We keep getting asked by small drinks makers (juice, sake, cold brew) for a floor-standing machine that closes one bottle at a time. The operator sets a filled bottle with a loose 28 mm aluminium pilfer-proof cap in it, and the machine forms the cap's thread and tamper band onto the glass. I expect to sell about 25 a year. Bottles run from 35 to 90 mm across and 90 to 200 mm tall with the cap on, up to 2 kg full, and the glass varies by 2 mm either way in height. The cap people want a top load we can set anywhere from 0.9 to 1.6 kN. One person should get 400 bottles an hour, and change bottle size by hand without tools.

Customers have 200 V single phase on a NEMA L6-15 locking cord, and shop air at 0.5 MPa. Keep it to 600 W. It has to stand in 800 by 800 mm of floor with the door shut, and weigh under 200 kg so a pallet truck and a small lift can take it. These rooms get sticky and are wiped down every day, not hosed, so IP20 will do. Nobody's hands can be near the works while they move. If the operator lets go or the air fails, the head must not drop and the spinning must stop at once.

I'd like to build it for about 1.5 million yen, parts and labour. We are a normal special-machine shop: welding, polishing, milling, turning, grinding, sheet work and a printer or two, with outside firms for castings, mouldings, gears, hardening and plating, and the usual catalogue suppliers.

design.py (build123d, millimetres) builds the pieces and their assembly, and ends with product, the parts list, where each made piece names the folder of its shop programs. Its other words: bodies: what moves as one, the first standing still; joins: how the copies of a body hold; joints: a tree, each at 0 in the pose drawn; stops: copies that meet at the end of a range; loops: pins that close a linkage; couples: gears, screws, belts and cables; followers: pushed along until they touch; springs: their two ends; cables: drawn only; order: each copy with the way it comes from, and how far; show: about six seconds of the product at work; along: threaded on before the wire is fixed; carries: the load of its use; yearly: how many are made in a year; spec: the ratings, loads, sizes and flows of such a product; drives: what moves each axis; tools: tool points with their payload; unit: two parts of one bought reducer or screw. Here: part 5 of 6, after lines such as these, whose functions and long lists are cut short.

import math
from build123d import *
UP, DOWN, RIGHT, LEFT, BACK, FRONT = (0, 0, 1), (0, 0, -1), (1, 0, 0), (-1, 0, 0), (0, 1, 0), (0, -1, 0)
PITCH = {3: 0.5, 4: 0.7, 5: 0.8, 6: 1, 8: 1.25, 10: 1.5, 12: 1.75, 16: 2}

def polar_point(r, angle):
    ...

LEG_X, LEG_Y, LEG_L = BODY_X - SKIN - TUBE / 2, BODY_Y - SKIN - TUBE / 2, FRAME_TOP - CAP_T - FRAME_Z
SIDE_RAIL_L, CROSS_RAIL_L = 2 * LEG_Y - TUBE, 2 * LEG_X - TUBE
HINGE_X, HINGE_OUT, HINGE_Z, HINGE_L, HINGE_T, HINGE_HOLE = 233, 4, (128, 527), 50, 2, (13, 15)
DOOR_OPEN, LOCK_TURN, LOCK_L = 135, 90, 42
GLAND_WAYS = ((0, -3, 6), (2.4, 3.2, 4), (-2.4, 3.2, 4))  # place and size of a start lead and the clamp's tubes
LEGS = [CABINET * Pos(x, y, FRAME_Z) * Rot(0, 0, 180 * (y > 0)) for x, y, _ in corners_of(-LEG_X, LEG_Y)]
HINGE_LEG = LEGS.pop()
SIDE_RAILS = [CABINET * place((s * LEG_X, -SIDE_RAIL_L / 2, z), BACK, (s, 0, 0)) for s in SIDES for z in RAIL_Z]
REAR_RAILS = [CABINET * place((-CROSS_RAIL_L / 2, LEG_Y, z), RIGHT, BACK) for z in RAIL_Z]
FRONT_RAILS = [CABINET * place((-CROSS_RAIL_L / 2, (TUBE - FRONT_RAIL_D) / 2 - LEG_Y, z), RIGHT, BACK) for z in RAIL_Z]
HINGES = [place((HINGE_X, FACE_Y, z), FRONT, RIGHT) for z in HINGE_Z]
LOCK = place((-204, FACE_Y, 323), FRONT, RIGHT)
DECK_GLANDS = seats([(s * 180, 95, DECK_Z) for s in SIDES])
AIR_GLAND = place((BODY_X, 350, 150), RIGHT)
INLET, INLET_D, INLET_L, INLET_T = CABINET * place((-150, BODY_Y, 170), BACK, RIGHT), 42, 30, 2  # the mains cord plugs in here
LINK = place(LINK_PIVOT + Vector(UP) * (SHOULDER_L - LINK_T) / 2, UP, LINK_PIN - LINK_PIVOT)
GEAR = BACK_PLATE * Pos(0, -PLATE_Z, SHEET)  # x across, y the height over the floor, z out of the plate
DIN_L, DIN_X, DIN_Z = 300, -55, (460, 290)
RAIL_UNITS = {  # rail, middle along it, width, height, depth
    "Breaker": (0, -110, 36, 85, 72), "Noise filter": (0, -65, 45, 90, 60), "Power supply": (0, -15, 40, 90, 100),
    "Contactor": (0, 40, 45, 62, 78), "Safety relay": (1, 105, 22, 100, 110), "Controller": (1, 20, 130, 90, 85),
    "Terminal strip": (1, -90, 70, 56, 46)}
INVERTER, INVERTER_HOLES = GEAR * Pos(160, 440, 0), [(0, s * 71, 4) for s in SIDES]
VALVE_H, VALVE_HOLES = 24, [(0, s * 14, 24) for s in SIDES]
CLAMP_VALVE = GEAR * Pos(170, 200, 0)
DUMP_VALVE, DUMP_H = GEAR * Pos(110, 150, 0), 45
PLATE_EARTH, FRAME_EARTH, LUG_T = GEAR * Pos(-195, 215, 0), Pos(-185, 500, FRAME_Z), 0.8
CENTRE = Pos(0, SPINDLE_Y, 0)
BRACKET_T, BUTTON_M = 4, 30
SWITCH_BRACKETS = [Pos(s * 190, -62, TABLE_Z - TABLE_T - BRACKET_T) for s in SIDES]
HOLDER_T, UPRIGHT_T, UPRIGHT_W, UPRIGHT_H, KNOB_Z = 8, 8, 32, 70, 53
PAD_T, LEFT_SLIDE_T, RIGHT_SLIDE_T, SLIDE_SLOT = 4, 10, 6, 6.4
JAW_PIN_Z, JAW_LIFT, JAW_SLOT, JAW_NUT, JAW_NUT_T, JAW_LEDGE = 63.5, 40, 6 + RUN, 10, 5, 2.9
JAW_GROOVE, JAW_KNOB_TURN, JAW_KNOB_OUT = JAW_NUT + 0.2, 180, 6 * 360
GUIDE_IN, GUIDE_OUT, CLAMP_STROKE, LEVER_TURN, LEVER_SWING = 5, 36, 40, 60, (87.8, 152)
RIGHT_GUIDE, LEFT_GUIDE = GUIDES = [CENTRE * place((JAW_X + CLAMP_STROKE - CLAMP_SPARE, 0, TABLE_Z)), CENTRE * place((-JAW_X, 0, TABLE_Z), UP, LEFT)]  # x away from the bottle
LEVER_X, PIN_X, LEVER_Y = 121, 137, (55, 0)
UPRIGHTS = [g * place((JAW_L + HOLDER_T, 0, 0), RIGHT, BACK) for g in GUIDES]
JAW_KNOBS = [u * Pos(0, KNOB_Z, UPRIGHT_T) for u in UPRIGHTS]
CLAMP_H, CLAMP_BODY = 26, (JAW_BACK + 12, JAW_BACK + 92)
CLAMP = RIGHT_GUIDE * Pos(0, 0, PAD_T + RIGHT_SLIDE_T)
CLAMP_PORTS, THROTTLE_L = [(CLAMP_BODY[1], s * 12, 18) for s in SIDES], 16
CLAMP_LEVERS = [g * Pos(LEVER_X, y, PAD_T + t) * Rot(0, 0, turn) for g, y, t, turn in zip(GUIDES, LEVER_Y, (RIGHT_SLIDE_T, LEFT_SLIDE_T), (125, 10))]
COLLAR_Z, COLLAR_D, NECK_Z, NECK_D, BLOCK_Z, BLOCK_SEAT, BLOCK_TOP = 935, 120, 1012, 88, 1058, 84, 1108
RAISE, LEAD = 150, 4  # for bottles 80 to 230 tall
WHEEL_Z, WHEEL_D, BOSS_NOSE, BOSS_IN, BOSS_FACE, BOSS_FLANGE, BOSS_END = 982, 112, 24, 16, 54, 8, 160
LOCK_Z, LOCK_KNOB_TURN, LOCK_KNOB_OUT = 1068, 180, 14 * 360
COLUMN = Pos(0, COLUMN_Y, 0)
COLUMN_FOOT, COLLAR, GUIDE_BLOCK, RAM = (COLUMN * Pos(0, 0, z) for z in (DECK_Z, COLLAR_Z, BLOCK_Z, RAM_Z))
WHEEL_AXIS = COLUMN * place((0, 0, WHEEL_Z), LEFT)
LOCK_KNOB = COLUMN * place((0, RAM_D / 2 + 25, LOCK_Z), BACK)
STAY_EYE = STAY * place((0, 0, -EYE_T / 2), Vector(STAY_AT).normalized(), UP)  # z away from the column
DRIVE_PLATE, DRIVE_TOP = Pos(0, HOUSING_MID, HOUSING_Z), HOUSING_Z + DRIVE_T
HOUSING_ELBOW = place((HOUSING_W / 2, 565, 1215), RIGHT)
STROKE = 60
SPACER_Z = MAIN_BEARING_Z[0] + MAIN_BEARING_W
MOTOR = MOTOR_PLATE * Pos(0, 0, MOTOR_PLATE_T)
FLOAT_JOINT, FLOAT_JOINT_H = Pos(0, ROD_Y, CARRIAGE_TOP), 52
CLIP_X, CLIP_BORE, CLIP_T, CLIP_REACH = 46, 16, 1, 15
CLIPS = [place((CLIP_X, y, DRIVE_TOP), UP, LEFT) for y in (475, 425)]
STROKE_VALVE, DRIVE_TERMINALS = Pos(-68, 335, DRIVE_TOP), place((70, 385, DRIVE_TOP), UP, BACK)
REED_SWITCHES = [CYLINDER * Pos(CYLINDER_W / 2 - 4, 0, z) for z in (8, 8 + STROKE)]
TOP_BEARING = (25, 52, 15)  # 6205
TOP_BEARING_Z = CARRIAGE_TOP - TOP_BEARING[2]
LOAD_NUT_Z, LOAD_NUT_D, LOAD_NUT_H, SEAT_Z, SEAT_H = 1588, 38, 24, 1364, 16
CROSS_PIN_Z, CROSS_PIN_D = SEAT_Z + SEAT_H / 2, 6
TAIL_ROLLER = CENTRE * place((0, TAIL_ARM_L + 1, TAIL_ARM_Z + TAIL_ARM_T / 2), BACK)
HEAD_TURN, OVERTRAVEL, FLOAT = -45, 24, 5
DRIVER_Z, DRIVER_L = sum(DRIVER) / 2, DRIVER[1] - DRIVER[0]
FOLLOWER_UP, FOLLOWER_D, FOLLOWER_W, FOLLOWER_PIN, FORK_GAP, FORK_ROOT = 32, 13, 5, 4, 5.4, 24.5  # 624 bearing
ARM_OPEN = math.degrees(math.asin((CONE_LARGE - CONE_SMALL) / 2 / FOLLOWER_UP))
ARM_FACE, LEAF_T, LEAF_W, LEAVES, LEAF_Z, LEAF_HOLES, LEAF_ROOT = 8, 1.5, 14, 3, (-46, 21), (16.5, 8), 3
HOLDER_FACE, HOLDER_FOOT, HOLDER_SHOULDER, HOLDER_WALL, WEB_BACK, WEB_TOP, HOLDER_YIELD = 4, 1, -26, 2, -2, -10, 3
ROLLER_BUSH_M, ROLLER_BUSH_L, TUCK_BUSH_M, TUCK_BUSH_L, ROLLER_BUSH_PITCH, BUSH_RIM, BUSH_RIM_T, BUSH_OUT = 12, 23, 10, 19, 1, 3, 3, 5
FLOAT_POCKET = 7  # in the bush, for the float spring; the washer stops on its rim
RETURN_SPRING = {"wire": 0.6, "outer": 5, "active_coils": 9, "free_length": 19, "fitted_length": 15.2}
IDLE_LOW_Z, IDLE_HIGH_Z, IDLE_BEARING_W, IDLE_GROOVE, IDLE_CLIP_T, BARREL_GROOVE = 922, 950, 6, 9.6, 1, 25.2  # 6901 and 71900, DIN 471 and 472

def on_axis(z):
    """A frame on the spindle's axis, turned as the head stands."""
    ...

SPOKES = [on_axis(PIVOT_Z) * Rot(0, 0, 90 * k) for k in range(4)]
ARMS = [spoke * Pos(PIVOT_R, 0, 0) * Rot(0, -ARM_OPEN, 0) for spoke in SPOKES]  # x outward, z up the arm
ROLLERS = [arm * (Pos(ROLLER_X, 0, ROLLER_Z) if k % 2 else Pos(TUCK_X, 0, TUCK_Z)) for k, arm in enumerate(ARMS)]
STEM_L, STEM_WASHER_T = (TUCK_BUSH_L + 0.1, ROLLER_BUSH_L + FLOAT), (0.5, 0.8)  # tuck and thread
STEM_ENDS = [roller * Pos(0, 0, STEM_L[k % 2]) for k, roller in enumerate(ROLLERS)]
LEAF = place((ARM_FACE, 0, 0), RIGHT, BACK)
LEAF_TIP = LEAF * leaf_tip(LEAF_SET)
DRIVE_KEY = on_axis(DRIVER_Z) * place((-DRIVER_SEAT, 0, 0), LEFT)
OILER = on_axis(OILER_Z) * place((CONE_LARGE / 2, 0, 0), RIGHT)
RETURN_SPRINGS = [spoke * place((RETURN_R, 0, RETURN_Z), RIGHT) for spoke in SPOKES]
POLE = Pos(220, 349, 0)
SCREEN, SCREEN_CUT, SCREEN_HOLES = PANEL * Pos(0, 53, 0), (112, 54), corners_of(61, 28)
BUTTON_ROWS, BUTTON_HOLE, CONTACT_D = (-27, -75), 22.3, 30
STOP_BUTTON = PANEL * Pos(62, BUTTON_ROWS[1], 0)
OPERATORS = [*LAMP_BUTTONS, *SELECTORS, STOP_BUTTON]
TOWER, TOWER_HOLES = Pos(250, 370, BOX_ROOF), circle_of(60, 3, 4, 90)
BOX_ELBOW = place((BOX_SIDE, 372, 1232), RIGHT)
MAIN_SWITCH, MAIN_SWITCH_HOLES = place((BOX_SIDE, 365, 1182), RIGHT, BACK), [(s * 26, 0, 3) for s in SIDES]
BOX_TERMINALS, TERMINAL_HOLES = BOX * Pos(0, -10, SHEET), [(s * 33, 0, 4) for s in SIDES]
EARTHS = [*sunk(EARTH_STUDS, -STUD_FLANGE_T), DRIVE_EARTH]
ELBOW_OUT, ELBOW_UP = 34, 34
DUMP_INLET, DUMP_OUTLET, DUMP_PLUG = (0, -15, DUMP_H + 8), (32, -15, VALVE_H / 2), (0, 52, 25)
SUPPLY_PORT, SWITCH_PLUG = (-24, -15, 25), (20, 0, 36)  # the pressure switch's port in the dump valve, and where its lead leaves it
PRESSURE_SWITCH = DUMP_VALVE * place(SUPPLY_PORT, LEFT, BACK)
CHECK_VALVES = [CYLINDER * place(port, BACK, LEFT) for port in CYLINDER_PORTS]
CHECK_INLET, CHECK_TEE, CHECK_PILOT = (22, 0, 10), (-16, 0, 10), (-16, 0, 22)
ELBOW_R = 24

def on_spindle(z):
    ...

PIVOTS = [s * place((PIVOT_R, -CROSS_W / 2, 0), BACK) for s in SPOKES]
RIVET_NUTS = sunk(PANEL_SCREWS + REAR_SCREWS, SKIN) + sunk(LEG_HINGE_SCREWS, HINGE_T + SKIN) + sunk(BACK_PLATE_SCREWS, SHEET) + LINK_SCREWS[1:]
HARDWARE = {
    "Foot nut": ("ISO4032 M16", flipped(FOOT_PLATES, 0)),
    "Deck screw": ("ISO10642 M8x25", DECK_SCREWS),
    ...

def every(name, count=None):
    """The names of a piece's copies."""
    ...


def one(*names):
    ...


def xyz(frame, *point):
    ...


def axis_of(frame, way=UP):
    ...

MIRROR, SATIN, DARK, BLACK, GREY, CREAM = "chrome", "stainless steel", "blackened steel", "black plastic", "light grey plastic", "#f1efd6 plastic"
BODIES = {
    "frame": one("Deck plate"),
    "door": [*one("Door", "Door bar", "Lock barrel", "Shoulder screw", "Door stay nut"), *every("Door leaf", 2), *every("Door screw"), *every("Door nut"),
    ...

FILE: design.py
def joint(name, kind, on, moves, frame, way=UP, **more):
    return {"name": name, "type": kind, "on": on, "moves": moves, "at": xyz(frame), "axis": axis_of(frame, way), **more}


def guide(side, k, slide):
    """A bottle guide's lever, and its slide, which moves once the lever is slack."""
    return [joint(f"{side} lever", "screw", "frame", f"{side} lever", CLAMP_LEVERS[k], pitch=PITCH[6], range=[0, LEVER_SWING[k]]),
            joint(f"{side} guide", "slide", "frame", f"{side} guide", GUIDES[k] * Pos(LEVER_X, LEVER_Y[k], PAD_T + 3), RIGHT, range=[-GUIDE_IN, GUIDE_OUT],
                  after={f"{side} lever": LEVER_TURN}, holds_by=[f"Clamp lever-{k + 1}", slide])]


def jaw_setting(side, k, on):
    """A jaw's knob, and its holder, which slides up once the knob is slack and the head is raised for a taller bottle."""
    return [joint(f"{side} jaw knob", "screw", on, f"{side} jaw knob", JAW_KNOBS[k], pitch=PITCH[6], range=[0, JAW_KNOB_OUT], comes_out=True),
            joint(f"{side} jaw height", "slide", on, f"{side} jaw holder", UPRIGHTS[k] * Pos(0, KNOB_Z, -JAW_LEDGE / 2), BACK, range=[0, JAW_LIFT],
                  after={f"{side} jaw knob": JAW_KNOB_TURN, "lock knob": LOCK_KNOB_TURN, "handwheel": JAW_LIFT * TURNS}, holds_by=[f"Upright-{k + 1}", f"Jaw holder-{k + 1}"])]


TURNS = 360 / LEAD  # degrees of the handwheel for each millimetre
JOINTS = [
    joint("lock", "hinge", "door", "lock", LOCK, range=[0, LOCK_TURN], holds_by=one("Lock barrel", "Lock plug")),
    joint("door", "hinge", "frame", "door", HINGES[0] * Pos(0, 0, HINGE_OUT), BACK, range=[0, DOOR_OPEN], after={"lock": LOCK_TURN}),
    joint("door stay", "hinge", "door", "door stay", LINK),
    *guide("right", 0, "Right slide-1"), *guide("left", 1, "Left slide-1"),
    joint("clamp", "slide", "right guide", "right jaw", CLAMP * Pos(CLAMP_BODY[0], 0, CLAMP_H / 2), LEFT, range=[0, CLAMP_STROKE]),
    *jaw_setting("right", 0, "right jaw"), *jaw_setting("left", 1, "left guide"),
    joint("lock knob", "screw", "frame", "lock knob", LOCK_KNOB, pitch=PITCH[8], range=[0, LOCK_KNOB_OUT], comes_out=True),
    joint("handwheel", "hinge", "frame", "handwheel", WHEEL_AXIS * Pos(0, 0, BOSS_FACE), DOWN, range=[0, RAISE * TURNS], after={"lock knob": LOCK_KNOB_TURN}),  # clockwise raises the head
    joint("lead screw", "hinge", "frame", "lead screw", COLUMN_FOOT * Pos(0, 0, 4.5), DOWN),
    joint("height", "slide", "frame", "housing", COLUMN * Pos(0, 0, NECK_Z), range=[0, RAISE], holds_by=one("Lock knob", "Ram")),
    joint("spindle", "hinge", "housing", "sleeve", on_spindle(SPACER_Z), DOWN),
    joint("motor", "hinge", "housing", "rotor", MOTOR, DOWN),
    joint("stroke", "slide", "housing", "carriage", FLOAT_JOINT, DOWN, range=[0, STROKE]),
    joint("spindle bearing", "hinge", "carriage", "spindle", on_spindle(TOP_BEARING_Z + TOP_BEARING[2] / 2), DOWN),
    joint("overtravel", "slide", "spindle", "carrier", on_axis(DRIVER_Z), range=[0, OVERTRAVEL], after={"stroke": OVERTRAVEL}, holds_by="load"),
    joint("idle shaft", "hinge", "carrier", "idle shaft", on_axis(IDLE_HIGH_Z), DOWN),
    joint("centre rod", "slide", "carriage", "centre rod", on_spindle(CROSS_PIN_Z), range=[0, OVERTRAVEL]),
    joint("tail roller", "hinge", "centre rod", "tail roller", TAIL_ROLLER),
]
FOLLOW = [{"joint": "centre rod", "between": one("Centre rod", "Idle shaft"), "toward": -1}]
SPRINGS = [{"copy": "Load spring-1", "from": ["carriage", xyz(on_spindle(LOAD_NUT_Z))], "to": ["centre rod", xyz(on_spindle(SEAT_Z + SEAT_H))]}]
JOINS = []


def join(how, first, *others):
    JOINS.extend([first, other, how] for other in others)


def put(names, way=None, travel=0, **more):
    """One step of the order."""
    return {"put": [names] if isinstance(names, str) else names, **({"from": list(way), "travel": travel} if way else {}), **more}


def group(name, *steps):
    return {"group": name, "steps": list(steps)}


def drive_in(name, which=slice(None), travel=None):
    """Steps that fit screws, nuts or pins along their own axes, one step for each direction."""
    designation, frames = HARDWARE.get(name, ("", RIVET_NUTS))
    ways = {}
    for copy, frame in list(zip(every(name, len(frames)), frames))[which]:
        ways.setdefault(tuple(axis_of(frame)), []).append(copy)
    length = int(designation.partition("x")[2] or 12)
    return [put(names, way, travel or length + 3) for way, names in ways.items()]


def bring_round(name, centre, aside, *then):
    """Steps that bring screws in beside a tube and under its flange, one by one."""
    designation, frames = HARDWARE[name]
    length = int(designation.partition("x")[2])
    outward = [Vector(*xyz(centre.inverse() * frame)[:2]).normalized() * aside for frame in frames]
    back = [0, 0, (length + 3) * axis_of(frames[0])[2]]
    return [put(copy, path=[back, [round(v, 2) for v in way], *then]) for copy, way in zip(every(name), outward)]


ARM_GROUPS, ARM_STEPS = [], []
for k, arm in enumerate(ARMS):
    n, floats = k + 1, k % 2
    kinds = (("Tuck roller", "Tuck holder", "Tuck bush", "Tuck washer", "Force nut"), ("Thread roller", "Roller holder", "Roller bush", "Roller washer", "Force locknut"))
    roller, holder, bush, washer, nut = (f"{name}-{k // 2 + 1}" for name in kinds[floats])
    spring = [f"Float spring-{k // 2 + 1}"] * floats
    leaves, cheeks = every("Leaf", LEAVES * n)[-LEAVES:], every("Cheek bush", 2 * n)[-2:]
    out, along, across = axis_of(arm, RIGHT), axis_of(arm), axis_of(arm, BACK)
    below, behind = axis_of(arm, DOWN), axis_of(arm, FRONT)
    BODIES[f"arm {n}"] = [*[f"{name}-{n}" for name in ("Lever", "Pivot bush", "Follower pin", "Follower inner", "Leaf clamp")], *leaves, *every("Leaf screw")[2 * k:2 * n]]
    BODIES[f"holder {n}"] = [holder, bush, nut, *[f"{name}-{n}" for name in ("Bush screw", "Setting screw", "Force screw", "Leaf nut")], *cheeks, *spring]
    BODIES[f"follower {n}"] = [f"Follower outer-{n}"]
    BODIES[f"roller {n}"] = [roller, washer, f"Roller screw-{n}"]
    JOINTS += [joint(f"arm {n}", "hinge", "carrier", f"arm {n}", arm, BACK, range=[0, ARM_OPEN]),
               joint(f"holder {n}", "hinge", f"arm {n}", f"holder {n}", arm, FRONT, range=[0, HOLDER_YIELD], holds_by="load"),
               joint(f"follower {n}", "hinge", f"arm {n}", f"follower {n}", arm * Pos(0, 0, FOLLOWER_UP), BACK),
               joint(f"roller {n}", "turn-slide" if floats else "hinge", f"holder {n}", f"roller {n}", ROLLERS[k] * Pos(0, 0, STEM_L[0] / 2), DOWN,
                     **({"range": {"slide": [0, FLOAT], "turn": [-180, 180]}} if floats else {}))]
    FOLLOW.append({"joint": f"arm {n}", "between": [f"Follower outer-{n}", "Cone cam-1"], "toward": -1})
    SPRINGS.append({"copy": f"Return spring-{n}", "from": ["carrier", xyz(RETURN_SPRINGS[k])], "to": [f"arm {n}", xyz(RETURN_SPRINGS[k], 0, 0, RETURN_SPRING["fitted_length"])]})
    SPRINGS += [{"copy": leaf, "from": [f"arm {n}", xyz(arm * LEAF, 0, LEAF_ROOT, (j + 0.5) * LEAF_T)], "to": [f"holder {n}", xyz(arm * LEAF_TIP, 0, 0, (j + 0.5) * LEAF_T)]}
                for j, leaf in enumerate(leaves)]
    SPRINGS += [{"copy": copy, "from": [f"holder {n}", xyz(ROLLERS[k], 0, 0, ROLLER_BUSH_L - FLOAT_POCKET)], "to": [f"roller {n}", xyz(STEM_ENDS[k])]} for copy in spring]
    join("press", f"Lever-{n}", f"Pivot bush-{n}", f"Follower pin-{n}")
    join("press", f"Follower pin-{n}", f"Follower inner-{n}")
    join("press", holder, *cheeks)
    join("snap", f"Pivot clip-{n}", f"Pivot pin-{n}")
    ARM_GROUPS += [
        group(f"roller {n}", put(bush), put(roller, below, 35), *[put(copy, along, 16) for copy in (*spring, washer)], *drive_in("Roller screw", slice(k, n))),
        group(f"holder {n}", put(holder), put(cheeks[0], across, 8), put(cheeks[1], behind, 8), put(f"@roller {n}", below, 32),
              *drive_in("Bush screw", slice(k, n)), *drive_in("Setting screw", slice(k, n))),
        group(f"arm {n}", put(f"Lever-{n}"), put(f"Pivot bush-{n}", across, 18), put([f"Follower inner-{n}", f"Follower outer-{n}"], along, 18),
              *drive_in("Follower pin", slice(k, n)), put(f"@holder {n}", below, 30)),
        group(f"leaves {n}", put(leaves[0]), *[put(leaf, out, 5) for leaf in leaves[1:]], *drive_in("Force screw", slice(k, n)), *drive_in("Leaf nut", slice(k, n)),
              put(nut, axis_of(arm * LEAF_TIP), 8))]
    ARM_STEPS += [put(f"Return spring-{n}", axis_of(SPOKES[k], RIGHT), 30), put(f"@arm {n}", axis_of(SPOKES[k], RIGHT), 40),
                  put(f"Pivot pin-{n}", behind, 34), put(f"Pivot clip-{n}", axis_of(PIVOTS[k], LEFT), 12),
                  put(f"@leaves {n}", out, 10), put(f"Leaf clamp-{n}", out, 10), *drive_in("Leaf screw", slice(2 * k, 2 * n))]

ALL_LEGS = [*every("Leg", 3), "Hinge leg-1"]  # left rear, left front, right rear, right front
for k, leg in enumerate(ALL_LEGS):  # TIG welds
    right, front = k // 2, k % 2
    corner = 2 * (1 - right) + front + 1
    join("weld", leg, f"Foot plate-{corner}", f"Leg cap-{corner}", *[f"Side rail-{2 * (1 - right) + level}" for level in (1, 2)], *every("Front rail" if front else "Rear rail", 2))
join("weld", "Floor plate-1", "Side rail-1", "Side rail-3", "Front rail-1", "Rear rail-1")
for n in range(1, 5):
    join("weld", f"Foot plate-{n}", f"Floor lug-{n}")
join("weld", "Post tube-1", *one("Post foot", "Post head"))
join("weld", "Column tube-1", *one("Column foot", "Column collar"))
join("weld", "Pole tube-1", *one("Pole foot", "Pole head"))
join("weld", "Ram-1", *one("Ram plug", "Ram flange"))
join("weld", "Roof-1", *every("End cover", 2), "Roof pad-1")
join("weld", "Roof post-1", *one("Roof pad", "Fork"))
join("weld", "Door-1", "Door bar-1")
join("weld", "Bearing cap-1", "Spring tube-1")
join("glue", "Guard front-1", *every("Guard side", 2))  # solvent cement
join("glue", "Centre rod-1", "Tail rod-1")  # the stud is set with high-strength threadlocker
join("glue", "Touch panel-1", "Panel glass-1")  # bonded by the panel's maker
join("glue", "Box lid-1", *every("Legend plate", 3), *every("Lamp legend", 2))

TUBES = dict(zip(ALL_LEGS + every("Side rail", 4) + every("Rear rail", 2) + every("Front rail", 2), [*LEGS, HINGE_LEG, *SIDE_RAILS, *REAR_RAILS, *FRONT_RAILS]))
for nut, seat in zip(every("Rivet nut", len(RIVET_NUTS)), RIVET_NUTS):  # each is set in the tube whose axis is nearest
    within = {tube: xyz(frame.inverse() * seat) for tube, frame in TUBES.items()}
    join("crimp", min((math.hypot(x, y), tube) for tube, (x, y, z) in within.items() if 0 < z < (LEG_L if tube in ALL_LEGS else SIDE_RAIL_L if "Side" in tube else CROSS_RAIL_L))[1], nut)
join("press", "Back plate-1", *every("Plate nut"), "Cable bush-1")
for stud, sheet in zip(every("Earth stud", 4), one("Back plate", "Floor plate", "Door bar", "Control box")):  # capacitor-discharge stud welds
    join("weld", sheet, stud)
join("press", "Control box-1", *every("Box nut"), *every("Terminal stud"), "Cable bush-2")
for nut, sheet in zip(every("Hood nut"), 2 * ["End cover-1", "Roof-1", "End cover-2"]):
    join("press", sheet, nut)
join("press", "Ram-1", "Ram cap-1")
join("press", "Gland-1", "Right insert-1")
join("press", "Gland-2", "Left insert-1")
# The units snap on their rails from the front by a sprung foot; the order slides them on from the end
join("clamp", "Mounting rail-1", *one("Breaker", "Noise filter", "Power supply"), *every("Contactor", 2))
join("clamp", "Mounting rail-2", *one("Terminal strip", "Controller", "Safety relay"))
join("clamp", "Stroke cylinder-1", *every("Reed switch", 2))
join("press", "Table-1", *every("Guide pin"), *every("Pad pin"))
join("press", "Column collar-1", *every("Ram bush", 2))
join("press", "Column foot-1", "Foot bearing outer-1")
join("press", "Wheel boss-1", *every("Boss bush", 2))
join("press", "Drive plate-1", "Stay bush-1")
join("press", "Bearing housing-1", "Lip seal-1")
join("press", "Drive sleeve-1", *one("Pulley key", "Wiper"))
join("press", "Spindle-1", *every("Rod bush", 2), *one("Short key", "Long key"))
join("press", "Cross pin-1", *one("Centre rod", "Spring seat"))
join("press", "Cone cam-1", *every("Shank bush", 2), "Oiler-1")
join("press", "Shank-1", *one("Cross", "Thrust bearing outer"))
join("press", "Cross dowel-1", *one("Cross", "Shank"))
join("press", "Idle shaft-1", "Idle bearing inner-1")
join("snap", "Idle clip-1", "Idle shaft-1")
join("snap", "Circlip-1", "Shank-1")
join("snap", "Shank clip-1", "Shank-1")


def rings(name, k=1):
    return [f"{name} inner-{k}", f"{name} outer-{k}"]


def earth(n):
    """Steps that weld on an earth stud, and put washer, lug and nut on it; the fifth point has a screw."""
    return [*[put(f"{name}-{n}", axis_of(EARTHS[n - 1]), 12) for name in ("Earth stud", "Earth washer", "Earth lug")[n == 5:]], *drive_in("Earth nut", slice(n - 1, n))]


def press_in(name, which=slice(None)):
    """Steps that press clinch studs through a sheet from its far face."""
    return [{**step, "from": [-v for v in step["from"]]} for step in drive_in(name, which)]


ORDER = [
    put(ALL_LEGS), put(every("Foot plate", 4), DOWN, 30), put(every("Floor lug", 4), DOWN, 30), put(every("Leg cap", 4), UP, 30),
    put(["Side rail-1", "Side rail-2"], RIGHT, 60), put(["Side rail-3", "Side rail-4"], LEFT, 60),
    put(every("Rear rail", 2), BACK, 60), put(every("Front rail", 2), FRONT, 60), put("Floor plate-1", DOWN, 30),
    *drive_in("Rivet nut"), *earth(2),
    *[step for n in range(1, 5) for step in (group(f"foot {n}", put(f"Foot-{n}"), put(f"Foot nut-{n}", UP, 55)), put(f"@foot {n}", DOWN, 50))],
    group("back plate", put("Back plate-1"), *drive_in("Plate nut"), *earth(1), put("Cable bush-1", FRONT, 12),
          put(every("Mounting rail", 2), FRONT, 20), *drive_in("Rail screw"),
          *[put(name, LEFT, 320) for name in ("Contactor-2", "Contactor-1", *one("Power supply", "Noise filter", "Breaker", "Safety relay", "Controller", "Terminal strip"))],
          put(one("Inverter", "Valve", "Dump valve"), FRONT, 20), *drive_in("Inverter screw"), *drive_in("Clamp valve screw"), *drive_in("Dump valve screw"),
          put("Pressure switch-1", LEFT, 10)),
    put("@back plate", path=[[0, -10, 0], [0, 0, 560]]), put(every("Back plate screw"), path=[[0, -140, 0], [0, 0, 560]]),
    group("right panel", put("Right panel-1"), put(one("Air unit", "Air knob", "Air bowl", "Air drain", "Regulator knob", "Air gauge"), RIGHT, 30),
          *drive_in("Air screw"), *drive_in("Air nut"), put("Gland-3", RIGHT, 15), put("Gland nut-1", LEFT, 15)),
    put("@right panel", RIGHT, 60), put("Left panel-1", LEFT, 60), *drive_in("Panel screw"),
    group("rear panel", put("Rear panel-1"), put("Mains inlet-1", BACK, INLET_L + 5), *drive_in("Inlet screw"), *drive_in("Inlet nut")),
    put("@rear panel", BACK, 30), *drive_in("Rear screw"),
    group("door", put("Door-1"), put("Door bar-1", BACK, 25), *earth(3), put("Door stay-1", DOWN, 70), put("Shoulder screw-1", DOWN, 20),
          *drive_in("Door stay nut"), *[put([f"Frame leaf-{n}", f"Door leaf-{n}"], FRONT, 15) for n in (1, 2)], *drive_in("Door screw"), *drive_in("Door nut"),
          put(one("Lock barrel", "Lock plug"), FRONT, 50), put("Gland nut-2", BACK, 50)),
    put("@door", FRONT, 160), *drive_in("Hinge screw"), put("Shoulder screw-2", path=[[0, 0, 20], [0, 60, 0], [0, 0, 560]]), *[put(name, path=[[0, 12, 0], [30, 0, 0], [0, 0, 300]]) for name in one("Lock tongue", "Tongue screw")],
    put("Deck plate-1", UP, 30), *drive_in("Deck screw"), put("Deck cover-1", UP, 40), put(["Gland-1", "Gland-2"], UP, 15), put(one("Right insert", "Left insert"), UP, 20),

    group("ram", put("Ram-1"), put("Ram plug-1", DOWN, 20), put("Ram flange-1", UP, 30), put(one("Lead nut", "Lead screw"), DOWN, 250), *drive_in("Lead nut screw"),
          put(["Mitre case-1", *every("Mitre wheel", 2)], UP, 230), put("Ram cap-1", UP, 18)),
    group("boss", put("Wheel boss-1"), put("Boss bush-1", RIGHT, 40), put("Boss bush-2", LEFT, 25), put("Wheel shaft-1", RIGHT, 180)),
    group("column", put("Column foot-1"), put("Column tube-1", UP, 20), put("Column collar-1", UP, 40), put("Ram bush-1", UP, 210), put("Ram bush-2", UP, 35),
          put(rings("Foot bearing"), DOWN, 15), put("Guide block-1", UP, 55), *drive_in("Block screw"), put("@ram", UP, 520), *drive_in("Lead screw nut", travel=20),
          put("@boss", LEFT, 60), *drive_in("Boss screw"), put(one("Handwheel", "Wheel handle"), LEFT, 35), *drive_in("Wheel screw"), put("Lock knob-1", BACK, 30),
          put("Stay eye-1", axis_of(STAY_EYE), 15), put("Stay rod-1", UP, 160), *drive_in("Stay washer"), *drive_in("Stay screw"), put("Column seal-1", DOWN, 5)),
    put("@column", UP, 30), *bring_round("Column screw", COLUMN, 400),

    group("post", put("Post foot-1"), put("Post tube-1", UP, 20), put("Post head-1", UP, 20), put("Post seal-1", DOWN, 5)),
    put("@post", UP, 20), *bring_round("Post screw", CENTRE, 30, [0, 0, 150]),
    *[group(f"button {n}", put(f"Switch bracket-{n}"), put(f"Start button-{n}", UP, 20), put(f"Button nut-{n}", DOWN, 15)) for n in (1, 2)],
    group("table", put("Table-1"), *drive_in("Guide pin"), *drive_in("Pad pin"), put(["@button 1", "@button 2"], FRONT, 60), *drive_in("Bracket screw")),
    put("@table", UP, 20), *bring_round("Table screw", CENTRE, 120), put(one("Right pad", "Left pad"), UP, 15),
    *[group(f"jaw {n}", put(f"Jaw holder-{n}"), put([f"Jaw plate-{2 * n - 1}", f"Jaw plate-{2 * n}"], axis_of(GUIDES[n - 1], LEFT), 20),
            *drive_in("Jaw screw", slice(4 * n - 4, 4 * n))) for n in (1, 2)],
    group("right guide", put("Right slide-1"), put(one("Clamp cylinder", "Clamp rod"), UP, 20), *drive_in("Clamp screw"), put(every("Clamp throttle", 2), RIGHT, 8), put("Upright-1", LEFT, 20),
          *drive_in("Upright screw", slice(0, 2)), put("@jaw 1", LEFT, 20), put(one("Jaw pin", "Jaw nut"), LEFT, 20), put("Jaw knob-1", RIGHT, 20)),
    group("left guide", put("Left slide-1"), put("Upright-2", RIGHT, 20), *drive_in("Upright screw", slice(2, 4)),
          put("@jaw 2", RIGHT, 20), put(["Jaw pin-2", "Jaw nut-2"], RIGHT, 20), put("Jaw knob-2", LEFT, 20)),
    put(["@right guide", "@left guide"], UP, 20), put(every("Clamp lever", 2), UP, 25),

    *ARM_GROUPS,
    group("idle shaft", put("Idle shaft-1"), put(rings("Idle bearing"), UP, 50), put(rings("Thrust bearing"), UP, 35), put("Idle clip-1", UP, 10)),
    group("cone", put("Cone cam-1"), put("Shank bush-1", DOWN, 30), put("Shank bush-2", UP, 30), put("Oiler-1", axis_of(OILER), 12), put("Ring nut-1", UP, 35)),
    group("head", put("Shank-1"), put("Cross-1", UP, 130), *drive_in("Cross dowel", travel=35), put("@idle shaft", DOWN, 45), put("Circlip-1", DOWN, 45), put("Pressure block-1", DOWN, 15), *ARM_STEPS,
          put(every("Ring spacer", 4), UP, 10), put("Guard ring-1", UP, 100), *drive_in("Ring screw"), put("@cone", UP, 95),
          put("Shank clip-1", UP, 8), put("Drive key-1", axis_of(DRIVE_KEY), 20), *drive_in("Drive key screw")),

    group("sleeve", put("Bearing housing-1"), put(rings("Main bearing"), UP, 55), put(one("Inner spacer", "Outer spacer"), UP, 45), put(rings("Main bearing", 2), UP, 20),
          put("Drive sleeve-1", DOWN, 105), put("Lip seal-1", DOWN, 15)),
    group("motor", put(one("Motor", "Motor rotor")), put("Motor pulley-1", DOWN, 35), *drive_in("Pulley screw", travel=12), put("Motor plate-1", DOWN, 40), *drive_in("Motor screw")),
    group("spindle", put("Spindle-1"), put("Rod bush-1", DOWN, 25), put("Rod bush-2", UP, 25), put("Short key-1", RIGHT, 15), put("Spindle flange-1", UP, 235),
          put("Wiper-1", UP, 205), put("Long key-1", RIGHT, 15), *drive_in("Nose stud"), *drive_in("Stud locknut"), put("Spindle nose-1", DOWN, 28), *drive_in("Stud nut", travel=12)),
    group("carriage", put("Carriage-1"), put(every("Guide bushing", 2), DOWN, 80), *drive_in("Bushing screw"), put("Floating joint-1", UP, 45), *drive_in("Joint nut", travel=20)),
    group("centre rod", put("Centre rod-1"), put("Tail rod-1", UP, 18)),
    group("spring tube", put("Bearing cap-1"), put("Spring tube-1", UP, 15)),
    group("cylinder", put("Bridge-1"), put(one("Stroke cylinder", "Piston rod"), UP, 40), *drive_in("Cylinder screw"), put("Reed switch-1", UP, 105), put("Reed switch-2", UP, 45)),
    group("drive", put("Drive plate-1"), put("Stay bush-1", UP, 25), put(every("Guard bracket", 2), DOWN, 20), *drive_in("Guard screw"), put("@sleeve", UP, 60), put("Retainer-1", UP, 50), *drive_in("Retainer screw"),
          put("Grease nipple-1", BACK, 8), put("Pulley key-1", LEFT, 15), put("Spindle pulley-1", UP, 45), put("Sleeve locknut-1", UP, 15), put(every("Guide rod", 2), UP, 15), *drive_in("Low rod screw"),
          put(["Valve-2", "Terminal block-2", *every("Motor spacer", 4)], UP, 20), *drive_in("Stroke valve screw"), *drive_in("Drive terminal screw"),
          put(every("Cable clip", 2), UP, 20), *drive_in("Clip screw"), *earth(5), *drive_in("Earth screw"), put(every("Brace", 2), UP, 20), *drive_in("Low brace screw"),
          # The belt drops over the large pulley. The motor comes down between its runs, and is drawn back until they are taut.
          put("Belt-1", UP, 200), put("@motor", path=[[0, -80, 0], [0, 0, 60]]), *drive_in("Motor washer"), *drive_in("Motor bolt"),
          put("@spindle", DOWN, 210), put("@carriage", UP, 110), put(rings("Top bearing"), UP, 30), put("Spindle locknut-1", UP, 15),
          put("@spring tube", UP, 20), *drive_in("Cap screw"), put("@centre rod", DOWN, 680), put("Spring seat-1", UP, 300), *drive_in("Cross pin"),
          put("Load spring-1", UP, 285), put("Load nut-1", UP, 112), *drive_in("Load nut screw"), put("@cylinder", UP, 30), *drive_in("Top rod screw"),
          *drive_in("Top brace screw"), put(every("Check valve", 2), BACK, 10), put("@head", DOWN, 120)),  # it is screwed in until the idle shaft meets the centre rod, and locked by the ring nut
    put("@drive", UP, 180), *drive_in("Ram screw"),

    group("roof post", put("Roof pad-1"), put("Roof post-1", UP, 10)),
    group("hood", put("Roof-1"), put("@roof post", DOWN, 205), put("Fork-1", UP, 10), put("End cover-1", FRONT, 20), put("End cover-2", BACK, 20), *drive_in("Hood nut")),
    put("@hood", UP, 530),
    group("right cover", put("Right cover-1"), put("Conduit elbow-1", RIGHT, 15), put("Gland nut-3", LEFT, 15)),
    put("@right cover", RIGHT, 20), put("Left cover-1", LEFT, 20), *drive_in("Low cover screw"), *drive_in("Top cover screw"),
    group("tail", put("Tail arm-1"), put("Tail shim-1", BACK, 10), put(rings("Tail roller"), BACK, 10), *drive_in("Tail screw")),
    *drive_in("Tail nut", slice(1), 32), put("@tail", UP, 30, turn={"at": xyz(CENTRE), "axis": UP, "angle": 45}), *drive_in("Tail nut", slice(1, 2)),
    group("guard", put("Guard front-1"), put(every("Guard side", 2), BACK, 20)), put("@guard", FRONT, 180), put(every("Guard knob", 2), FRONT, 15),

    group("pole", put("Pole foot-1"), put("Pole tube-1", UP, 20), put("Pole head-1", UP, 20), put("Pole seal-1", DOWN, 5)),
    put("@pole", UP, 20), *bring_round("Pole screw", POLE, 20, [0, 0, 450]),
    group("box", put("Control box-1"), *drive_in("Box nut"), *press_in("Terminal stud"), *earth(4),
          put("Terminal block-1", FRONT, 160), *drive_in("Terminal nut"), put(["Conduit elbow-2", "Main switch-1"], RIGHT, 35),
          put("Gland nut-4", LEFT, 12), *drive_in("Switch screw"), put(one("Tower pole", "Green tier", "Red tier", "Tower cap"), UP, 20), *drive_in("Tower screw")),
    put("@box", UP, 20), *drive_in("Box screw"), put("Cable bush-2", UP, 12),
    group("lid", put("Box lid-1"), put(one("Touch panel", "Panel glass"), FRONT, 35), *drive_in("Screen screw"),
          put([*one("Power button", "Ready button", "Stop button"), *every("Selector", 2)], FRONT, 15), put(every("Contact block", 5), BACK, 20),
          put(every("Legend plate", 3) + every("Lamp legend", 2), FRONT, 35)),
    put("@lid", FRONT, 60), *drive_in("Lid screw"),
]


def lay(body, r, *corners):
    """The points and directions of a way that runs straight between corners and bends round them."""
    corners = [Vector(c) for c in corners]
    ways = [(b - a).normalized() for a, b in zip(corners, corners[1:])]
    points = [(corners[0], ways[0])]
    for corner, come, go in zip(corners[1:], ways, ways[1:]):
        cut = r * math.tan(math.radians(come.get_angle(go)) / 2)
        points += [(corner - come * cut, come), (corner + go * cut, go)]
    return [(body, at, way) for at, way in (*points, (corners[-1], ways[-1]))]


def free(body, *points):
    """A way that hangs through points, each with its direction."""
    return [(body, Vector(at), Vector(way).normalized()) for at, way in points]


def cable(d, finish, *parts):
    return {"d": d, "finish": finish, "through": [[body, [round(v, 2) for v in at], [round(v, 4) for v in way]] for part in parts for body, at, way in part]}


def lead(d, finish, *corners, body="frame"):
    return cable(d, finish, lay(body, BEND * d, *corners))


def gear(x, z, out):
    """A point in front of the back plate."""
    return xyz(GEAR, x, z, out)


def link(d, finish, start, end, lane, out):
    """A lead between two units on the back plate, along a lane above or below them."""
    return lead(d, finish, gear(*start, out), gear(start[0], lane, out), gear(end[0], lane, out), gear(*end, out))


def edge(name, x, side):
    """Where a lead enters the top (1) or bottom (-1) of a unit on a rail."""
    rail, middle, _, high, _ = RAIL_UNITS[name]
    return DIN_X + middle + x, DIN_Z[rail] + side * high / 2


def to_pole(start, out, lane, riser):
    """From a unit on the back plate along a lane to the foot of a riser in the pole."""
    return gear(*start, out), gear(start[0], lane, out), gear(start[0], lane, AISLE), (*riser, lane)


def in_conduit(across, outward):
    """The conduit's way from inside the box to inside the housing, for a lead that lies off its middle."""
    return [(body, at + Vector(BACK) * across + Vector(BACK).cross(way).normalized() * outward, way) for body, at, way in (*BOX_BEND, *ARCH, *HOUSING_BEND)]


def clipped(start, across, up, end):
    """From the housing's elbow down to the drive plate and along it through the clips, under the belt."""
    x, z = CLIP_X + across, DRIVE_TOP + CLIP_BORE / 2 + CLIP_T + 0.2 + up
    return (x, start.Y, start.Z), (x, CLIPS[0].position.Y + 20, z), (x, end, z)


def start_lead(k, x, heading):
    """From a start button, by a coil of slack, through the deck to the safety relay."""
    stem, gland, relay = Vector(xyz(SWITCH_BRACKETS[k], 0, 0, BRACKET_T - 13)), Vector(xyz(DECK_GLANDS[k], *GLAND_WAYS[0][:2], 0)), edge("Safety relay", x, -1)
    r, out = 23, Vector(polar_point(1, heading))
    turns = [(math.cos(n * math.pi / 2), math.sin(n * math.pi / 2), Vector(0, 2 * n, -26)) for n in range(7)]
    coil = [(stem + drift + out * r * (1 - cos) + Vector(DOWN) * r * sin, out * sin + Vector(DOWN) * cos) for cos, sin, drift in turns]
    return cable(6, RUBBER, free("frame", (stem, DOWN), *coil, (gland + (0, -55, 112), BACK)),
                 lay("frame", 19, gland + (0, 0, 80), (gland.X, gland.Y, RELAY_LANE), gear(relay[0], RELAY_LANE, AISLE), gear(relay[0], RELAY_LANE, 60), gear(*relay, 60)))


def clamp_tube(s):
    """From the clamp valve through the deck and round the table's edge to one port of the clamp cylinder."""
    port, nipple = xyz(CLAMP_VALVE, 0, 22 * s, VALVE_H + 8), xyz(CLAMP * Pos(CLAMP_PORTS[s < 0]), THROTTLE_L, 0, 0)
    x, y, z = xyz(DECK_GLANDS[0], *GLAND_WAYS[s][:2], 40)
    return cable(4, TUBING, lay("frame", 13, port, (x, y + 250, port[2]), (x, y, port[2]), (x, y, z)),
                 free("frame", ((x + 40, nipple[1], z + 45), (1, 0, 0.3))),
                 free("right guide", ((nipple[0] + 28, nipple[1], nipple[2] - 30), UP), (nipple, LEFT)))


def stroke_tube(k):
    x, y, z = xyz(STROKE_VALVE, 0, (-22, 22)[k], VALVE_H + 8)
    port = Vector(xyz(CHECK_VALVES[k], *CHECK_INLET))
    return lead(6, TUBING, (x, y, z), (x, y, port.Z), (x, port.Y, port.Z), port, body="housing")


def pilot_tube(k):
    """From the tee of one check valve to the pilot port of the other."""
    tee, pilot, out = Vector(xyz(CHECK_VALVES[k], *CHECK_TEE)), Vector(xyz(CHECK_VALVES[1 - k], *CHECK_PILOT)), Vector(RIGHT) * (16 + 10 * k)
    return lead(4, TUBING, tee, tee + out, pilot + out, pilot, body="housing")


def reed_lead(k):
    x, y, z = xyz(REED_SWITCHES[k], 6, 0, 20)
    end = xyz(DRIVE_TERMINALS, 9 * k - 4.5, 4 * k - 6, 20)
    return lead(3, RUBBER, (x, y, z), (end[0], y, z), (*end[:2], z), end, body="housing")


def button_lead(operator, k):
    start, end = xyz(BOX_TERMINALS, 9 * k - 13.5, 0, 20), xyz(operator, 10, 0, -CONTACT_D)
    return lead(4, SHEATH, start, Vector(start) - (0, 20, 0), Vector(end) + (0, 45, 0), end)


# Mains 200 V single phase, 10 A: inlet in the rear panel, terminal strip, earth-leakage breaker, main switch (out and back by the pole), terminal strip.
# From there: the power supply (24 V, 2.5 A, current limited); and the noise filter, two contactors in series and the inverter (5 A), which feeds the motor (2 A, 3 A peak).
# Earth: from the terminal strip a wire each to back plate, frame, door and control box; by the motor's cable to the motor and the drive plate.
# 24 V, 2.2 A in all: controller, safety relay and what it feeds, and by the control cable the touch panel, tower, lit buttons, selectors and reed switches.
# The safety relay reads the stop button and both start buttons on two channels each. Both start buttons, touched within 0.5 s, must be held for the whole cycle, the rise too.
# Only then does it feed, each by its own lead, the dump valve's two coils (0.1 A; it reads their spools back), the common of the controller's two valve outputs (0.1 A), the inverter's two safe-torque-off inputs,
# and the motor's spring brake (0.85 A, on by the signal cable). Let go, the air is dumped, the check valves hold the head where it is, and the brake stops the spindle in 0.1 s.
# The stop button does the same and drops both contactors. At the next touch the controller first raises the head.
# The pressure switch, on the relay's enabling input, acts as letting go does when the supply falls below 0.4 MPa.
# The controller reads both reed switches by the signal cable.
# It runs the inverter, which brakes the motor at a cycle's normal end, and switches both valves (42 mA each) by its own 0.5 A outputs; their plugs hold lamp and freewheel diode.
# Air 0.5 MPa, 0.6 for top loads over 1.6 kN: filter regulator, shut-off valve, dump valve, clamp valve, and on through its sub-base to the stroke valve.
RUBBER, SHEATH, TUBING, GREEN, BEND = "black rubber", "grey plastic", "black plastic", "#7aa82c plastic", 3.2
AISLE, RELAY_LANE, BOX_LANE = 150, 215, 1085
AIR_LANE, RISER_X = 370, -46  # air and coil lead cross under the belt to the stroke valve
MOTOR_RISER, AIR_RISER, SWITCH_RISER, CONTROL_RISER, STOP_RISER, VALVE_RISER, EARTH_RISER, BRAKE_RISER = (
    xyz(POLE, x, y, 0)[:2] for x, y in ((-11, 0), (-6, 10), (4, 10), (-3, 0), (5, 0), (-6, -9), (3, -9), (-11.5, 7)))
BOX_BEND = lay("frame", ELBOW_R, *(xyz(BOX_ELBOW, *p) for p in ((0, 0, -10), (0, 0, ELBOW_OUT), (ELBOW_UP, 0, ELBOW_OUT))))
HOUSING_BEND = lay("housing", ELBOW_R, *(xyz(HOUSING_ELBOW, *p) for p in ((ELBOW_UP, 0, ELBOW_OUT), (0, 0, ELBOW_OUT), (0, 0, -10))))
ARCH = free("frame", ((378, 392, 1395), (-0.27, 0.27, 1)), ((268, 482, 1490), (-1, 0.65, 0))) + free("housing", ((138, 545, 1390), (-0.3, 0.22, -1)))
MOTOR_WAY, AIR_WAY, SIGNAL_WAY = in_conduit(-4, 0), in_conduit(3.5, 3), in_conduit(3, -3.5)
(MOTOR_IN, MOTOR_OUT), (AIR_IN, AIR_OUT), (SIGNAL_IN, SIGNAL_OUT) = ((way[0][1], way[-1][1]) for way in (MOTOR_WAY, AIR_WAY, SIGNAL_WAY))
INVERTER_IN, INVERTER_RUN, INVERTER_SAFE, INVERTER_OUT = ((INVERTER.position.X + x, INVERTER.position.Z + 64 * side) for x, side in ((-20, 1), (0, -1), (-20, -1), (20, -1)))
CLAMP_OUTPUT, STROKE_OUTPUT = (edge("Controller", x, -1) for x in (40, 30))
BOX_TOP_1, BOX_TOP_2, BOX_TOP_3, BOX_LOW_1, BOX_LOW_2, BOX_LOW_3 = (
    Vector(xyz(BOX_TERMINALS, x, y, 10)) for x, y in ((-13.5, 10), (4.5, 10), (22.5, 10), (-22.5, -10), (-4.5, -10), (13.5, -10)))
CORD, HOSE, THROUGH = Vector(xyz(INLET, 0, 0, -INLET_L)), Vector(xyz(AIR_GLAND)), Vector(xyz(CLAMP_VALVE, 0, 0, VALVE_H + 8))
CLAMP_INLET, CLAMP_COIL = Vector(xyz(CLAMP_VALVE, 0, -34, VALVE_H / 2)), Vector(xyz(CLAMP_VALVE, 0, 45, VALVE_H + 6))
STROKE_INLET, STROKE_COIL = Vector(xyz(STROKE_VALVE, 0, 0, VALVE_H + 8)), Vector(xyz(STROKE_VALVE, 0, 52, VALVE_H + 6))
MOTOR_BOX, SIGNAL_END, COIL_START = Vector(xyz(MOTOR, 20, -108, 85)), Vector(xyz(DRIVE_TERMINALS, -10, 10, 6)), Vector(xyz(DRIVE_TERMINALS, -25, 10, 14))
SWITCH_BACK, STOP_BACK, SCREEN_BACK = Vector(xyz(MAIN_SWITCH, 0, 0, -30)), Vector(xyz(STOP_BUTTON, 0, 0, -CONTACT_D)), Vector(xyz(SCREEN, -13.5, 0, -30))
TOWER_IN, MOTOR_EARTH = Vector(xyz(TOWER, 0, 0, 20)), Vector(xyz(MOTOR, -20, -108, 60))
DUMP_IN, DUMP_OUT, DUMP_COILS = (Vector(xyz(DUMP_VALVE, *port)) for port in (DUMP_INLET, DUMP_OUTLET, DUMP_PLUG))
BRAKE_START, BRAKE_END = Vector(xyz(DRIVE_TERMINALS, 13.5, 4, 20)), Vector(xyz(MOTOR, 0, -108, 110))
PLATE_LUG, FRAME_LUG, DOOR_LUG, BOX_LUG, DRIVE_LUG = (Vector(xyz(point, 14, 0, LUG_T + 2)) for point in EARTHS)
FRAME_WIRE, DOOR_WIRE = (Vector(gear(*edge("Terminal strip", x, -1), 26)) for x in (15, 25))
CABLES = [
    lead(7, RUBBER, CORD, gear(CORD.X, CORD.Z, 18), gear(CORD.X, edge("Terminal strip", 0, -1)[1], 18)),
    lead(2.8, GREEN, gear(*edge("Terminal strip", -21, -1), 22), gear(PLATE_LUG.X + 15, PLATE_LUG.Z + 25, 22), PLATE_LUG + (15, 0, 0), PLATE_LUG),
    lead(2.8, GREEN, FRAME_WIRE, (FRAME_WIRE.X, FRAME_WIRE.Y, FRAME_LUG.Z), FRAME_LUG + (20, 0, 0), FRAME_LUG),
    cable(2.8, GREEN, lay("frame", 12, DOOR_WIRE, (DOOR_WIRE.X, DOOR_WIRE.Y, FRAME_LUG.Z), (190, DOOR_WIRE.Y, FRAME_LUG.Z), (190, 200, FRAME_LUG.Z)),
          free("door", (DOOR_LUG + (-28, 14, 22), (0, -1, -0.4)), (DOOR_LUG, RIGHT))),
    lead(2.8, GREEN, *to_pole(edge("Terminal strip", 30, 1), 26, 342, EARTH_RISER), (*EARTH_RISER, BOX_LANE - 20), (BOX_LUG.X, BOX_LUG.Y, BOX_LANE - 20), BOX_LUG),
    lead(2.8, GREEN, MOTOR_EARTH, MOTOR_EARTH - (0, 45, 0), DRIVE_LUG + (0, -20, 60), DRIVE_LUG - (0, 20, 0), DRIVE_LUG, body="housing"),
    lead(6, RUBBER, gear(*edge("Terminal strip", -30, 1), 25), gear(-195, 345, 25), gear(-195, 530, 25), gear(edge("Breaker", 0, 1)[0] + 10, 530, 25), gear(*edge("Breaker", 10, 1), 25)),
    lead(7, RUBBER, *to_pole(edge("Terminal strip", 0, 1), 18, 355, SWITCH_RISER), (*SWITCH_RISER, SWITCH_BACK.Z), SWITCH_BACK - (50, 0, 0), SWITCH_BACK),
    lead(6, RUBBER, gear(*edge("Terminal strip", -20, 1), 18), gear(*edge("Breaker", 0, -1), 18)),
    lead(6, RUBBER, gear(*edge("Terminal strip", 15, 1), 18), gear(*edge("Noise filter", -10, -1), 18)),
    link(6, RUBBER, edge("Terminal strip", 23, 1), edge("Power supply", -10, -1), 385, 10),
    link(6, RUBBER, edge("Noise filter", -10, 1), edge("Contactor", -10, 1), 545, 32),
    link(6, RUBBER, edge("Contactor", 0, -1), edge("Contactor", 45, -1), 402, 30),
    link(6, RUBBER, edge("Contactor", 55, 1), INVERTER_IN, 535, 30),
    cable(7, RUBBER, lay("frame", 22, *to_pole(INVERTER_OUT, 60, 335, MOTOR_RISER), (*MOTOR_RISER, MOTOR_IN.Z), MOTOR_IN - (50, 0, 0), MOTOR_IN)[:-1], MOTOR_WAY,
          lay("housing", 22, MOTOR_OUT, *clipped(MOTOR_OUT, 0, 4, 375), (CLIP_X, 375, MOTOR_BOX.Z - 55), MOTOR_BOX - (0, 36, 0), MOTOR_BOX)[1:]),
    lead(4, SHEATH, gear(*edge("Power supply", 10, -1), 35), gear(*edge("Controller", -25, 1), 35)),
    link(4, SHEATH, edge("Controller", 45, 1), edge("Safety relay", 0, 1), 362, 18),
    lead(4, SHEATH, gear(*edge("Safety relay", 0, 1), 42), gear(*edge("Contactor", 65, -1), 42)),
    link(4, SHEATH, edge("Contactor", 0, 1), edge("Contactor", 50, 1), 512, 15),
    link(4, SHEATH, edge("Controller", 25, 1), INVERTER_RUN, 352, 50),
    link(4, SHEATH, edge("Safety relay", 7, 1), INVERTER_SAFE, 358, 66),
    lead(4, SHEATH, gear(*edge("Safety relay", 7, -1), DUMP_PLUG[2]), gear(edge("Safety relay", 7, -1)[0], 222, DUMP_PLUG[2]), DUMP_COILS + (0, 0, 20), DUMP_COILS),
    lead(4, SHEATH, xyz(PRESSURE_SWITCH, *SWITCH_PLUG), gear(*edge("Safety relay", 0, -1), SUPPLY_PORT[2])),
    link(3, SHEATH, edge("Safety relay", -7, -1), edge("Controller", 55, -1), 222, 30),
    lead(4, SHEATH, *to_pole(edge("Safety relay", -7, 1), 56, 392, BRAKE_RISER), (*BRAKE_RISER, BOX_LANE + 10), BOX_LOW_3 - (0, 0, 37), BOX_LOW_3),
    lead(3, RUBBER, BRAKE_START, (BRAKE_START.X, BRAKE_START.Y, BRAKE_START.Z + 30), (BRAKE_START.X, 380, BRAKE_END.Z), BRAKE_END - (0, 31, 0), BRAKE_END, body="housing"),
    lead(4, SHEATH, gear(*CLAMP_OUTPUT, 48), gear(CLAMP_OUTPUT[0], 225, 48), gear(120, 225, 48), gear(CLAMP_COIL.X, CLAMP_COIL.Z, 48), CLAMP_COIL),
    lead(4, SHEATH, *to_pole(STROKE_OUTPUT, 48, 192, VALVE_RISER), (*VALVE_RISER, BOX_LANE + 20), BOX_LOW_2 - (0, 0, 27), BOX_LOW_2),
    lead(7, SHEATH, *to_pole(edge("Controller", -5, 1), 45, 378, CONTROL_RISER), (*CONTROL_RISER, BOX_LANE), (BOX_LOW_1.X, BOX_LOW_1.Y, BOX_LANE), BOX_LOW_1),
    lead(5, SHEATH, *to_pole(edge("Safety relay", 7, -1), 60, RELAY_LANE, STOP_RISER), (*STOP_RISER, STOP_BACK.Z), STOP_BACK + (0, 35, 0), STOP_BACK),
    start_lead(0, 0, 100), start_lead(1, -7, 55),
    *[button_lead(operator, k) for k, operator in enumerate(OPERATORS[:4])],
    lead(5, SHEATH, BOX_TOP_1, (BOX_TOP_1.X, BOX_TOP_1.Y, SCREEN_BACK.Z), SCREEN_BACK),
    lead(5, SHEATH, BOX_TOP_2, BOX_TOP_2 + (0, 0, 42), (TOWER_IN.X, TOWER_IN.Y, BOX_TOP_2.Z + 42), TOWER_IN),
    cable(5, SHEATH, lay("frame", 16, BOX_TOP_3, (BOX_TOP_3.X, BOX_TOP_3.Y, SIGNAL_IN.Z), SIGNAL_IN - (40, 0, 0), SIGNAL_IN)[:-1], SIGNAL_WAY,
          lay("housing", 16, SIGNAL_OUT, *clipped(SIGNAL_OUT, 3.5, -3.2, 392), SIGNAL_END)[1:]),
    lead(3, RUBBER, COIL_START, (RISER_X, COIL_START.Y - 6, COIL_START.Z), (RISER_X, COIL_START.Y - 6, STROKE_COIL.Z + 20), STROKE_COIL + (0, 0, 20), STROKE_COIL, body="housing"),
    reed_lead(0), reed_lead(1),
    cable(21, BLACK, BOX_BEND[-1:], ARCH, HOUSING_BEND[:1]),  # corrugated conduit
